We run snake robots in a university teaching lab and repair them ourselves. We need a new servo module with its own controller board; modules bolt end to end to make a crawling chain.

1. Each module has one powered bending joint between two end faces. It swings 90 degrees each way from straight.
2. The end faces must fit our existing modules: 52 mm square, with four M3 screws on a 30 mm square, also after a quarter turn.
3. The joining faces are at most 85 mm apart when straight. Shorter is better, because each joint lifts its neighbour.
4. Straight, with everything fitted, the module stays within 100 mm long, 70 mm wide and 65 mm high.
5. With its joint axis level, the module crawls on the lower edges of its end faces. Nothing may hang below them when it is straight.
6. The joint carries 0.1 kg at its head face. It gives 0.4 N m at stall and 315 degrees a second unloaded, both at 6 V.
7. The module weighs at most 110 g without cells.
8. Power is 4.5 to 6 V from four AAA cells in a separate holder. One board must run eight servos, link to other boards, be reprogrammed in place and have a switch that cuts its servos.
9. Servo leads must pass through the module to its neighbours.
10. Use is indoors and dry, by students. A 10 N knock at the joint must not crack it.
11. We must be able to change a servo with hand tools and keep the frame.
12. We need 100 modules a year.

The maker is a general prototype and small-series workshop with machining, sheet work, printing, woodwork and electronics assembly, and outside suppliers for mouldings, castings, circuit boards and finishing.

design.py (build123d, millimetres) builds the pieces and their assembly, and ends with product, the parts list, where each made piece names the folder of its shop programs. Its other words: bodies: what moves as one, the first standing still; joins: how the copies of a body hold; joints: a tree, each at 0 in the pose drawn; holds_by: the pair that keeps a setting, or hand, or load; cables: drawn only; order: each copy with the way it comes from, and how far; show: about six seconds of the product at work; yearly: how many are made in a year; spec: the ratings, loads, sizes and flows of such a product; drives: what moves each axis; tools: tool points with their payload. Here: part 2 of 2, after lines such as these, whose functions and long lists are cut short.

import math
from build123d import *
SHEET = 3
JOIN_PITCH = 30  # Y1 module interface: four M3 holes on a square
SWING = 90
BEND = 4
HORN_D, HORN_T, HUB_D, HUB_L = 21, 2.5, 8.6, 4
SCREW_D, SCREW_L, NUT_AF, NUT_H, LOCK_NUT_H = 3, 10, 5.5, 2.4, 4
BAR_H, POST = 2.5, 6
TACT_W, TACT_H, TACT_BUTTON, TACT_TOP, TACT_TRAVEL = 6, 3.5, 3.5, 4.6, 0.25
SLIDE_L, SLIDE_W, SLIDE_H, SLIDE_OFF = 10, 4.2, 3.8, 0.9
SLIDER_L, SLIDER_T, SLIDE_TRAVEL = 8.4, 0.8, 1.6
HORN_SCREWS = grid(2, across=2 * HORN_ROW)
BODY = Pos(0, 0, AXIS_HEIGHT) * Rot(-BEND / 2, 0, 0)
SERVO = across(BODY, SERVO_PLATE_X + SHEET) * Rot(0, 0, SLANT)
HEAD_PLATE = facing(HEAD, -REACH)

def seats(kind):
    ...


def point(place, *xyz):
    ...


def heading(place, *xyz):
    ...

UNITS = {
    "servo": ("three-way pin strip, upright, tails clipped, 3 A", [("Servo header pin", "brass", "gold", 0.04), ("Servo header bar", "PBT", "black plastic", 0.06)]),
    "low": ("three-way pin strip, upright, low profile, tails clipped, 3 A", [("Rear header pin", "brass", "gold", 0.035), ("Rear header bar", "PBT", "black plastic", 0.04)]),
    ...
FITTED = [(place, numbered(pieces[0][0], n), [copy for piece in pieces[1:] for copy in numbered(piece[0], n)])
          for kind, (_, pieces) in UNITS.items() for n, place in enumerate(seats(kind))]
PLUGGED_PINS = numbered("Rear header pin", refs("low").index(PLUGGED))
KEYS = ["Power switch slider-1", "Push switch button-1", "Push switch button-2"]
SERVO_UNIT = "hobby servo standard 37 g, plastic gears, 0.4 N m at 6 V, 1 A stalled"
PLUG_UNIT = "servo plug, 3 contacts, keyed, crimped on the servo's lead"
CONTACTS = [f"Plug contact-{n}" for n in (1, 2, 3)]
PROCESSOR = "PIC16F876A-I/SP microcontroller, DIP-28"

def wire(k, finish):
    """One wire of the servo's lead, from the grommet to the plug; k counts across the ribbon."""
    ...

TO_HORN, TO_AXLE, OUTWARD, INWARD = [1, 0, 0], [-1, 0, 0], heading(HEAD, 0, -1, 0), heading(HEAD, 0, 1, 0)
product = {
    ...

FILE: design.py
    "pieces": {
        "Body end plate": {"folder": "body_end_plate", "material": "acrylic", "finish": "black plastic"},
        "Head end plate": {"folder": "head_end_plate", "material": "acrylic", "finish": "black plastic"},
        "Servo plate": {"folder": "servo_plate", "material": "acrylic", "finish": "black plastic"},
        "Body pivot plate": {"folder": "body_pivot_plate", "material": "acrylic", "finish": "black plastic"},
        "Head pivot plate": {"folder": "head_pivot_plate", "material": "acrylic", "finish": "black plastic"},
        "Driven arm": {"folder": "driven_arm", "material": "acrylic", "finish": "black plastic"},
        "Axle bush": {"folder": "axle_bush", "material": "brass C360", "finish": "brass"},
        "Controller board": {"folder": "controller_board", "material": "FR4", "finish": "black"},
        "Servo case": {"bought": SERVO_UNIT, "material": "PBT", "finish": "#202226 plastic", "grams": 34},
        "Servo case screws": {"bought": SERVO_UNIT, "material": "steel", "finish": "zinc steel", "grams": 2},
        "Servo output": {"bought": SERVO_UNIT, "material": "PA66", "finish": "white plastic", "grams": 1},
        "Servo plug": {"bought": PLUG_UNIT, "material": "PA66", "finish": "black plastic", "grams": 0.2},
        "Plug contact": {"bought": PLUG_UNIT, "material": "brass", "finish": "gold", "grams": 0.1},
        "Horn": {"bought": "round servo horn 21 mm, 25-tooth spline, two holes tapped M3", "material": "PA66", "finish": "black plastic", "grams": 1.1,
                 "threads": [{"male": False, "d": SCREW_D, "pitch": 0.5, "from": [x, y, 0], "to": [x, y, HORN_T]} for x, y in HORN_SCREWS]},
        "Horn centre screw": {"bought": "TAPPING 2.6x8", "finish": "blackened steel"},
        "Servo screw": {"bought": "ISO7045 M3x12"},
        "Horn screw": {"bought": "ISO7380 M3x10", "finish": "zinc steel"},
        "Board screw": {"bought": "ISO7045 M3x10"},
        "Axle screw": {"bought": "ISO4026 M3x12", "finish": "zinc steel"},
        "Nut": {"bought": "ISO4032 M3"},
        "Lock nut": {"bought": "ISO10511 M3"},
        "Axle sleeve": {"bought": "round spacer M3 x 4, bore 3.2, outside 4.5, brass", "material": "brass", "finish": "brass", "grams": 0.26},
        "Spacer": {"bought": "round spacer M3 x 2, bore 3.2, outside 6, nylon", "material": "pa6", "finish": "black plastic", "grams": 0.05},
        "Processor body": {"bought": PROCESSOR, "material": "epoxy", "finish": "#2a2b2e plastic", "grams": 1.7},
        "Processor legs": {"bought": PROCESSOR, "material": "copper", "finish": "tin", "grams": 0.4},
        **{name: {"bought": bought, "material": material, "finish": finish, "grams": grams}
           for bought, pieces in UNITS.values() for name, material, finish, grams in pieces},
    },
    "bodies": {
        "body": ["Body end plate-1", "Servo plate-1", "Body pivot plate-1", "Servo case-1", "Servo case screws-1", "Servo screw-1", "Servo screw-2",
                 "Nut-1", "Nut-2", "Axle bush-1", "Axle screw-1", "Axle sleeve-1", "Lock nut-1"],
        "head": ["Head end plate-1", "Head pivot plate-1", "Driven arm-1", "Servo output-1", "Horn-1", "Horn centre screw-1", "Horn screw-1", "Horn screw-2",
                 "Nut-3", "Nut-4", "Controller board-1", "Spacer-1", "Spacer-2", "Board screw-1", "Board screw-2", "Nut-5", "Nut-6",
                 "Processor body-1", "Processor legs-1", "Servo plug-1", *CONTACTS, *[copy for _, pins, rest in FITTED for copy in pins + rest if copy not in KEYS]],
        "power slider": [KEYS[0]],
        "test button": [KEYS[1]],
        "reset button": [KEYS[2]],
    },
    "joins": [
        ["Servo plate-1", "Body end plate-1", "glue"],
        ["Body pivot plate-1", "Body end plate-1", "glue"],
        ["Head pivot plate-1", "Head end plate-1", "glue"],
        ["Driven arm-1", "Head end plate-1", "glue"],
        ["Axle bush-1", "Body pivot plate-1", "glue"],  # epoxy
        # The socket and the plug grip by spring contacts and pull off by hand
        ["Processor legs-1", "Socket contacts-1", "press"],
        *[[contact, pin, "press"] for contact, pin in zip(CONTACTS, PLUGGED_PINS)],
        *[[pin, "Controller board-1", "solder"] for _, pins, _ in FITTED for pin in pins],
        *[[pin, rest[0], "press"] for _, pins, rest in FITTED for pin in pins if "bar" in rest[0]],  # a strip's pins are pressed into its bar
    ],
    "joints": [
        {"name": "bend", "type": "hinge", "on": "body", "moves": "head", "at": point(BODY, 0, 0, 0), "axis": TO_HORN, "range": [-SWING - BEND, SWING - BEND]},
        {"name": "power", "type": "slide", "on": "head", "moves": "power slider", "at": point(seats("slide")[0], 0, SLIDE_OFF, SLIDE_H / 2),
         "axis": TO_AXLE, "range": [0, SLIDE_TRAVEL], "holds_by": [KEYS[0], "Power switch body-1"]},
        *[{"name": name, "type": "slide", "on": "head", "moves": f"{name} button", "at": point(place, 0, 0, TACT_TOP), "axis": INWARD, "range": [0, TACT_TRAVEL]}
          for name, place in zip(("test", "reset"), seats("tact"))],
    ],
    # Stall torque and free speed are those at 6 V; a third of the stall torque is taken for steady use.
    "drives": [{"joint": "bend", "by": ["Servo case-1", "Servo output-1"], "rated": 0.13, "peak": 0.4, "speed": 315, "brake": False}],
    "tools": [{"on": "Head end plate-1", "at": point(HEAD_PLATE, 0, 0, SHEET), "payload_kg": 0.1}],  # an estimate: one more module, bolted on in place of the board
    # Rails: VBAT, 4.5 to 6 V from a separate holder of four AAA cells on either power header, J9 or J10; each has its own 4 A time-lag fuse, F1 or F2.
    #   FUSED, behind both fuses, with the bulk capacitor: the free power header passes it on to the next board.
    #   VSERVO, the same behind the 35 A MOSFET Q1: it feeds the middle pins of the servo headers J1 to J8.
    #   Eight servos take 3.6 A at their rated torque. Q1, the fuses and the tracks bear the 8 A of all eight starting; the cells themselves give 4.6 A at most.
    #   The power switch SW1 is the stop: it carries only Q1's gate current, and cuts this board's servos whichever header feeds it.
    #   +5V, 20 mA, from VSERVO through the blocking diode D3 and the buck-boost converter U2, which holds it while VSERVO sags to 2.8 V: processor, lamps, J13, J14.
    #   VBUS, from +5V through a diode for each I2C header (D4, D5), for sensors: a linked board cannot feed this one.
    # Servo, 1 A stalled: its driver and potentiometer are inside its case. Its lead goes to the rear header J3:
    #   black to ground, red to VSERVO, white to the processor's RB5, a pulse every 20 ms.
    "cables": [wire(-1, "black plastic"), wire(0, "#c8243c plastic"), wire(1, "white plastic")],
    # To change the servo: unplug it, take out the axle's nut, screw and sleeve, fold the head to undo the lug screws, straighten it, and slide head
    #   and servo out of the notch together. Without its centre screw the servo then draws off the horn, which stays on the arm.
    "order": [
        {"put": ["Body end plate-1"]},
        {"put": ["Servo plate-1"], "from": heading(BODY, 0, -1, 0), "travel": 20},
        {"put": ["Servo case-1", "Servo case screws-1", "Servo output-1"], "from": heading(SERVO, 0, 1, 0), "travel": 40},
        {"put": ["Servo screw-1", "Servo screw-2"], "from": TO_HORN, "travel": 30},
        # Finger-tight for now. When the servo has settled in line with the axle, the head is folded and the screws are drawn tight; pliers hold the nuts.
        {"put": ["Nut-1", "Nut-2"], "from": TO_AXLE, "travel": 35},
        {"group": "pivot", "steps": [
            {"put": ["Body pivot plate-1"]},
            {"put": ["Axle bush-1"], "from": TO_AXLE, "travel": 10},
        ]},
        {"put": ["@pivot"], "from": heading(BODY, 0, -1, 0), "travel": 60},
        {"group": "arm", "steps": [
            {"put": ["Driven arm-1"]},
            {"put": ["Horn-1"], "from": TO_HORN, "travel": 15},
            {"put": ["Horn screw-1", "Horn screw-2"], "from": TO_AXLE, "travel": 20},
            {"put": ["Nut-3", "Nut-4"], "from": TO_HORN, "travel": 15},
        ]},
        # Homing: a servo tester holds the servo at mid-travel while the arm goes on straight. With the horn the better way round on its
        #   25 teeth, 3.6 degrees at most are left; the firmware's trim takes them out, and its limits stop the head before the end plates meet.
        {"put": ["@arm"], "from": TO_HORN, "travel": 20},
        {"put": ["Horn centre screw-1"], "from": TO_HORN, "travel": 15},
        {"group": "board", "steps": [
            {"put": ["Controller board-1"]},
            *[{"put": pins + rest, "from": heading(place, 0, 0, 1), "travel": 15} for place, pins, rest in FITTED],
            {"put": ["Processor body-1", "Processor legs-1"], "from": OUTWARD, "travel": 15},
        ]},
        {"group": "head", "steps": [
            {"put": ["Head end plate-1"]},
            {"put": ["Head pivot plate-1"], "from": INWARD, "travel": 20},
            {"put": ["Spacer-1", "Spacer-2"], "from": OUTWARD, "travel": 10},
            {"put": ["@board"], "from": OUTWARD, "travel": 25},
            {"put": ["Board screw-1", "Board screw-2"], "from": OUTWARD, "travel": 25},
            {"put": ["Nut-5", "Nut-6"], "from": INWARD, "travel": 15},
        ]},
        {"put": ["@head"], "from": OUTWARD, "travel": 60},  # square onto the driven arm's tabs
        {"put": ["Axle screw-1"], "from": TO_AXLE, "travel": 20},  # until its tip is flush with the bush
        {"put": ["Axle sleeve-1"], "from": TO_AXLE, "travel": 15},
        {"put": ["Lock nut-1"], "from": TO_AXLE, "travel": 15},  # tight, while a key in its socket holds the screw
        {"put": ["Servo plug-1", *CONTACTS], "path": [[(POST + 0.5) * v for v in INWARD], [0, 0, 40]]},
    ],
    "show": [
        {"move": {"test": TACT_TRAVEL}, "seconds": 0.2},
        {"move": {"test": 0}, "seconds": 0.2},
        {"move": {"bend": -SWING - BEND}, "seconds": 1.4},
        {"move": {"bend": -10}, "seconds": 1},
        {"move": {"bend": -60}, "seconds": 0.8},
        {"move": {"bend": -10}, "seconds": 0.8},
        {"move": {"bend": -60}, "seconds": 0.8},
        {"move": {"bend": 0}, "seconds": 0.9},
    ],
    "spec": {
        "grams": 95,
        "volts": 6,
        "mates": [[plate, f"holes {JOIN_PITCH}"] for plate in ("Body end plate-1", "Head end plate-1")],
        "loads": [{"joint": "bend", "newton_metres": 0.4}],
    },
}
